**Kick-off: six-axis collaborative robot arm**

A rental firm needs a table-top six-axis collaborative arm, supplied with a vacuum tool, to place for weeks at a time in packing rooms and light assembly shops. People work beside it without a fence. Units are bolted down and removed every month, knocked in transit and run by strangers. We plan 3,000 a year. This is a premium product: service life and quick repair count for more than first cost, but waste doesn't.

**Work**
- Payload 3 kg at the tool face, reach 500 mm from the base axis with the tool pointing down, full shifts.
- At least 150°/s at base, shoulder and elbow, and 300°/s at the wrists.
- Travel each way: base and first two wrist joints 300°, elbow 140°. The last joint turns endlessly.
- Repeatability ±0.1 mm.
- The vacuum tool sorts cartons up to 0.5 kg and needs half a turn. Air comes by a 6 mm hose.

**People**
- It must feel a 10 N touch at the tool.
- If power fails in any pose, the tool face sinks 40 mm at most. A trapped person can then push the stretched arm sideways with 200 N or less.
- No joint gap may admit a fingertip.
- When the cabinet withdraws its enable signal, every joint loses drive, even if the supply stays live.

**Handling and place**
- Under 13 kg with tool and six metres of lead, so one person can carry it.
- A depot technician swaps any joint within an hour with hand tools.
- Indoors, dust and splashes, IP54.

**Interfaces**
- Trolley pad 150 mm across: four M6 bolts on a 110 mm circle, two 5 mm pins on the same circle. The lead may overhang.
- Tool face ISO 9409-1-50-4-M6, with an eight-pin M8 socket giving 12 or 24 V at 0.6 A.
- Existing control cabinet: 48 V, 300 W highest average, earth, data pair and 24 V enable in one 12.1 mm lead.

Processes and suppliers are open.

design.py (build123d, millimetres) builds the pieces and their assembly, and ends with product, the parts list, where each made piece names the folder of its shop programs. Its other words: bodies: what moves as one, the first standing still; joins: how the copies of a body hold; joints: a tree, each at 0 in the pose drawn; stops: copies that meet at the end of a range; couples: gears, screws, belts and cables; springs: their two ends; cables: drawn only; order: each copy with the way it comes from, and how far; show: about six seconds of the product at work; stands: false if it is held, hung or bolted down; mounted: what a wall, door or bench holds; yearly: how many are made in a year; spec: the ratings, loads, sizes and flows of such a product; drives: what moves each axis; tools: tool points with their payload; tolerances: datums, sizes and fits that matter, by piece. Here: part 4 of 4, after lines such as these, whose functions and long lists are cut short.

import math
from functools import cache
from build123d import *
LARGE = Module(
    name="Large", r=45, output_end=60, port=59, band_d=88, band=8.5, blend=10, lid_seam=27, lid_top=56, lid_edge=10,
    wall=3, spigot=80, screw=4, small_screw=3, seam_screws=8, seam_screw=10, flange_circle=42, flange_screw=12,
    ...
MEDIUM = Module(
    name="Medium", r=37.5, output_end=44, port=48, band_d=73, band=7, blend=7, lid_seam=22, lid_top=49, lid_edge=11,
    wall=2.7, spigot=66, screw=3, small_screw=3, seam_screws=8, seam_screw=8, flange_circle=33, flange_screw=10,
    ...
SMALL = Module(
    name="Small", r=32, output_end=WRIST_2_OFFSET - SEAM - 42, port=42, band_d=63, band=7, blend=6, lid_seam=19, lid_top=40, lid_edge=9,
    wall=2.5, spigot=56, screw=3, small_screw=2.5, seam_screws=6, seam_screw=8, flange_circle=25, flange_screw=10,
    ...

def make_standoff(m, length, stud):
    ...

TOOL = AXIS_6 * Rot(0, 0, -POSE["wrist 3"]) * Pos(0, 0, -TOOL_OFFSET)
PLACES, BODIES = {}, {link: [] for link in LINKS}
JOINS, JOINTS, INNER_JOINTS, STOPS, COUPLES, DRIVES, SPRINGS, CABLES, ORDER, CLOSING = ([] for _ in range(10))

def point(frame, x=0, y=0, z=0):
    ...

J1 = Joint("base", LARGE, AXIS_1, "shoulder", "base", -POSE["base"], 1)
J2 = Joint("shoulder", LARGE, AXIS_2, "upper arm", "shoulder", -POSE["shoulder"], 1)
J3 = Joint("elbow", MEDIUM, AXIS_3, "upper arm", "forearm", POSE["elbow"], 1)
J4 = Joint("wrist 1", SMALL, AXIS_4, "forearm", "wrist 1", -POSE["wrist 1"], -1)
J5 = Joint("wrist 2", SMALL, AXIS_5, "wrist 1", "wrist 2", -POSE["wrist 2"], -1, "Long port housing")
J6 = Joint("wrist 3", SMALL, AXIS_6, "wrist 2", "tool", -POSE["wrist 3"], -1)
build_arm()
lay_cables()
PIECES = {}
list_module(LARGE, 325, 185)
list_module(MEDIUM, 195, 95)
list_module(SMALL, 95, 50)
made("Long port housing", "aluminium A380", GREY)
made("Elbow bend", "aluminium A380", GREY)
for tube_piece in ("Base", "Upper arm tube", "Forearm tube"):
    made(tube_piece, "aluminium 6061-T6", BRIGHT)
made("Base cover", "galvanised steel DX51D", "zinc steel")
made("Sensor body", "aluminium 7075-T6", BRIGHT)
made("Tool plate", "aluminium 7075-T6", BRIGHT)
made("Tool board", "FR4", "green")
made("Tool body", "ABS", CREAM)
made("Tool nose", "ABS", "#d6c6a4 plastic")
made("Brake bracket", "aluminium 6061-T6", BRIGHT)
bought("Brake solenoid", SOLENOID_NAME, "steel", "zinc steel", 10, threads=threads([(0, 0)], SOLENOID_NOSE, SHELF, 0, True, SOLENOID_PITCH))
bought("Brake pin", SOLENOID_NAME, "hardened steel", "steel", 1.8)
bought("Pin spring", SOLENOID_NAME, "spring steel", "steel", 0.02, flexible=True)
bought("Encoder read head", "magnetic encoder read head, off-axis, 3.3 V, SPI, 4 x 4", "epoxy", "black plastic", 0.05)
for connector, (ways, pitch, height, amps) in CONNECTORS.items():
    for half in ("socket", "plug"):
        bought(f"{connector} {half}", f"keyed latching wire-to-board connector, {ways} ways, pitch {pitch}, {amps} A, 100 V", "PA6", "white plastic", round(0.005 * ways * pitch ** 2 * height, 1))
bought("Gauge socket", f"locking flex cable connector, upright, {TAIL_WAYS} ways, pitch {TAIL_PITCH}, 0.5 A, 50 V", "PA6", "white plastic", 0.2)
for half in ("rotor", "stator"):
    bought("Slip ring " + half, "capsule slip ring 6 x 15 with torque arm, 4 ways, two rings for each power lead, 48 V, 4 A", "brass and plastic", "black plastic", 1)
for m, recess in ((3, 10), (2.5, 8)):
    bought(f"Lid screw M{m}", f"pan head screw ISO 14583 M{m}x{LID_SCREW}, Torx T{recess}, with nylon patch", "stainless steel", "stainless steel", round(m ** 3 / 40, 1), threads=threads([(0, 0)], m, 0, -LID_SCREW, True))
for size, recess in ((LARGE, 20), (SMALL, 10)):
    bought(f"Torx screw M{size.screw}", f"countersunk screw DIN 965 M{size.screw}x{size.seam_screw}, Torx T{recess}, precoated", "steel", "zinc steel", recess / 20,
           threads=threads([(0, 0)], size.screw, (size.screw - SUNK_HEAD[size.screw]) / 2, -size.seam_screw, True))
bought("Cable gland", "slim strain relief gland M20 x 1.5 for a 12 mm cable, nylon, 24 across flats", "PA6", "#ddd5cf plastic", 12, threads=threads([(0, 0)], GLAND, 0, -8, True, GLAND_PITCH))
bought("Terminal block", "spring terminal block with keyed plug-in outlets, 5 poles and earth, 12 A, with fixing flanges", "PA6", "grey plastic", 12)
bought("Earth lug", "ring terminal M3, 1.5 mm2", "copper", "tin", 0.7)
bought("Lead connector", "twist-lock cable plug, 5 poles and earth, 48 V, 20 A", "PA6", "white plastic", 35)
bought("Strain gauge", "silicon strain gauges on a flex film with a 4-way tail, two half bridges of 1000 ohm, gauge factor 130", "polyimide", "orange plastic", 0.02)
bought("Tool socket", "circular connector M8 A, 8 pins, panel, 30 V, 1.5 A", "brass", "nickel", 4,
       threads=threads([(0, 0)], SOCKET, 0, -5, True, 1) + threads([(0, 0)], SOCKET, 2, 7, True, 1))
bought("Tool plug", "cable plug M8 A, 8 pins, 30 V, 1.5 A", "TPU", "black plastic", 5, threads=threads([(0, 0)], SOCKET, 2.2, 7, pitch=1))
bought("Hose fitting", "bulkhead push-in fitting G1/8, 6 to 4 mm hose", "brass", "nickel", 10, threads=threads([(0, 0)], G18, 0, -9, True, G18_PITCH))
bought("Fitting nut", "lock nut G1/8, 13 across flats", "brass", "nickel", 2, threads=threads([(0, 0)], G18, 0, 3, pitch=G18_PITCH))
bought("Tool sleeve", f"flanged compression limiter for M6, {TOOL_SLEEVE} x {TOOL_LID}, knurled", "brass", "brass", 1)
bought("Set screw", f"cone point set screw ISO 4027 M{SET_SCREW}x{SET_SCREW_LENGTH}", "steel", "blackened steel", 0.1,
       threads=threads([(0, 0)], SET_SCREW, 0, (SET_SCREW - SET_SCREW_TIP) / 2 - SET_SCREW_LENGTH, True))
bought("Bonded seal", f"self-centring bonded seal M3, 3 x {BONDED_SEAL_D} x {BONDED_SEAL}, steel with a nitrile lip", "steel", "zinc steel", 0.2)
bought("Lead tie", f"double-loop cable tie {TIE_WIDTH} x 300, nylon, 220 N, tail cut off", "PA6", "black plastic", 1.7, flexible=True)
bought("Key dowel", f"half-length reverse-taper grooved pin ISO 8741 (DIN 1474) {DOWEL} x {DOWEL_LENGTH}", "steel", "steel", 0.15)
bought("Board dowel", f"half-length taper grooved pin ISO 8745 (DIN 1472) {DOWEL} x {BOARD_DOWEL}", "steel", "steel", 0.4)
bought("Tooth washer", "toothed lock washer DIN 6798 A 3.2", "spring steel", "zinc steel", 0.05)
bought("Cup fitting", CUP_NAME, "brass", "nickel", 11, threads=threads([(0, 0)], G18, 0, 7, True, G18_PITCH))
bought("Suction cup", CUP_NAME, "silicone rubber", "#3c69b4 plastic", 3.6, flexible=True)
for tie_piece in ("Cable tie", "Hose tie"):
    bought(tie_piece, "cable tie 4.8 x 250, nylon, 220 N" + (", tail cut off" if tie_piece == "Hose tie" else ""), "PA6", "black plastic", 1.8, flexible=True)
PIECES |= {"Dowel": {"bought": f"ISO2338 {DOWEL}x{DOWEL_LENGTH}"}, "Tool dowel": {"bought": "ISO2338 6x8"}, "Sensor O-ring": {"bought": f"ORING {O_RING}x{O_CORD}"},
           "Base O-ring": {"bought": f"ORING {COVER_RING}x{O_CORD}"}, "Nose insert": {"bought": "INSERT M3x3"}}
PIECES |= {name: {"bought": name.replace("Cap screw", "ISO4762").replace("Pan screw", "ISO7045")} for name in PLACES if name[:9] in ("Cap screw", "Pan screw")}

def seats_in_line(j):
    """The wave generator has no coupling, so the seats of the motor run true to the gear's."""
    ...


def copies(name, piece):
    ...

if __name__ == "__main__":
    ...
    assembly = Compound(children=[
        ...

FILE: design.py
        *copies("Standoff M2.5x7", make_standoff(2.5, 7, 6)),  # Standoff M2.5x7
        *copies("Standoff M3x8", make_standoff(3, 8, 6)),  # Standoff M3x8
        *copies("Standoff M2.5x8", make_standoff(2.5, 8, 6)),  # Standoff M2.5x8
        *copies("Standoff M2.5x10", make_standoff(2.5, 10, 8)),  # Standoff M2.5x10
        *copies("Standoff M3x10", make_standoff(3, 10, 8)),  # Standoff M3x10
        *copies("Standoff M3x11", make_standoff(3, 11, 8)),  # Standoff M3x11
        *copies("Standoff M3x12", make_standoff(3, 12, 6)),  # Standoff M3x12
        *copies("Standoff M3x15", make_standoff(3, 15, 6)),  # Standoff M3x15
    ])

product = {
    "name": "Six-axis collaborative robot arm, 3 kg",
    "yearly": 3000,
    "pieces": PIECES,
    "bodies": BODIES,
    "joins": JOINS,
    "joints": JOINTS + INNER_JOINTS,
    "stops": STOPS,
    "couples": COUPLES,
    "springs": SPRINGS,
    "drives": DRIVES,
    "tolerances": {f"{j.name} housing": seats_in_line(j) for j in (LARGE, MEDIUM, SMALL)} | {"Long port housing": seats_in_line(SMALL)},
    "tools": [{"on": "Tool plate-1", "at": point(TOOL), "payload_kg": 3}],
    # 48 V, 6.3 A at the highest average and 10.4 A when all axes speed up: control box > base lead > terminal block > red and black pair, looped through all seven boards.
    # Each fuse is rated for the plugs and the ETFE wire behind it: T8 A in the control box, for 12 A plugs on AWG 18 and the elbow's 8 A plug on AWG 20 (5.4 A drawn);
    # T5 A at the elbow board's outlet, for 5 A plugs on AWG 22 (3.9 A drawn); T3.15 A at each wrist board's outlet (2.7 A at most), for the 4 A slip ring and the tool board.
    # 12 V, 0.3 A, and 0.9 A while a brake lifts: a converter on each drive board > cut-off transistor > gate drivers and solenoid.
    # 3.3 V, 0.1 A: a second converter, on the unswitched 12 V, for logic and encoders.
    # 12 or 24 V, 0.6 A, and off until the controller has chosen: a converter on the tool board > signal plug > grey ribbon > M8 tool socket > black tool lead.
    # Motors: the bridge on each joint's board > motor plug > blue, green and yellow leads; 6.9, 4.2 and 2.2 A at peak torque.
    # Brakes: switched 12 V > brake plug > orange leads > solenoid > the controller's transistor.
    # Enable, 24 V, 9 mA: safety relay in the control box > base lead > yellow wire, looped through the six drive boards > supervisor > cut-off transistor.
    # Second channel: a monitor on each drive board checks phase currents, motor against output encoder, and the limits on the bus. It can open the cut-off itself
    # and reads the switched rail back; when its report is wrong or missing, the control box takes the enable from all joints.
    # Encoders: read heads on the joint's board, one for the motor and two opposite ones for the output, whose mean cancels the ring's run-out.
    # Force sensor: four films of two half bridges > four 4-way tails > four gauge sockets > eight-channel converter on the tool board.
    # Bus: RS-485 on the white and black pair; a slip ring crosses axis 6.
    # The resistor that takes up braking energy is in the control box.
    # Earth: base lead > terminal block > green wire > lug on the base cover.
    # Heat: there is no fan or vent; it leaves through the bonded stators, the brake brackets, the steel standoffs and the aluminium housings.
    # Stop button: on the pendant. The drives slow the arm, and a timer in the control box cuts the enable and the 48 V in any case. Without the enable
    # all gate drivers and solenoids are dead, whatever the controllers do and even if a sinking load holds the bus up, and the springs drop the pins.
    "cables": CABLES,
    # Screws and standoffs take a medium thread locker, which also seals the threads through the base cover; it has cured before a lid goes on.
    # The earth lug's takes none, nor do the screws through the lids and the tool body, whose plastics it would crack. Lid screws have a dry nylon patch,
    # and their 0.3 N m bears on brass sleeves.
    # Cap screws are of class 12.9: those of the output flanges hold 120, 55 and 40 N m by friction. Shafts go through their seals on a mounting sleeve;
    # wire tubes go through O-ring, seal and bearing greased, with a plug that fills their slot.
    "order": ORDER,
    "show": [
        {"move": {"base": -35, "shoulder": 25, "elbow": 30, "wrist 1": -55, "wrist 3": -35}, "seconds": 1.3},
        {"move": {"base": -50, "shoulder": 0, "elbow": 0, "wrist 1": 0, "wrist 2": 45, "wrist 3": 40}, "seconds": 1.1},
        {"move": {"base": -115, "shoulder": 10, "elbow": 0, "wrist 1": -10, "wrist 2": 0, "wrist 3": 180}, "seconds": 1.3},
        {"move": {"shoulder": 30, "elbow": 5, "wrist 1": -35}, "seconds": 0.8},
        {"move": {"base": 0, "shoulder": 0, "elbow": 0, "wrist 1": 0, "wrist 3": 0}, "seconds": 1.6}],
    "stands": False,
    "mounted": ["Base-1"],
    "spec": {"grams": 11450, "volts": 48, "watts": 300, "ip": 54, "mates": [["Base-1", "PCD 110"], ["Tool plate-1", "PCD 50"]]},
}
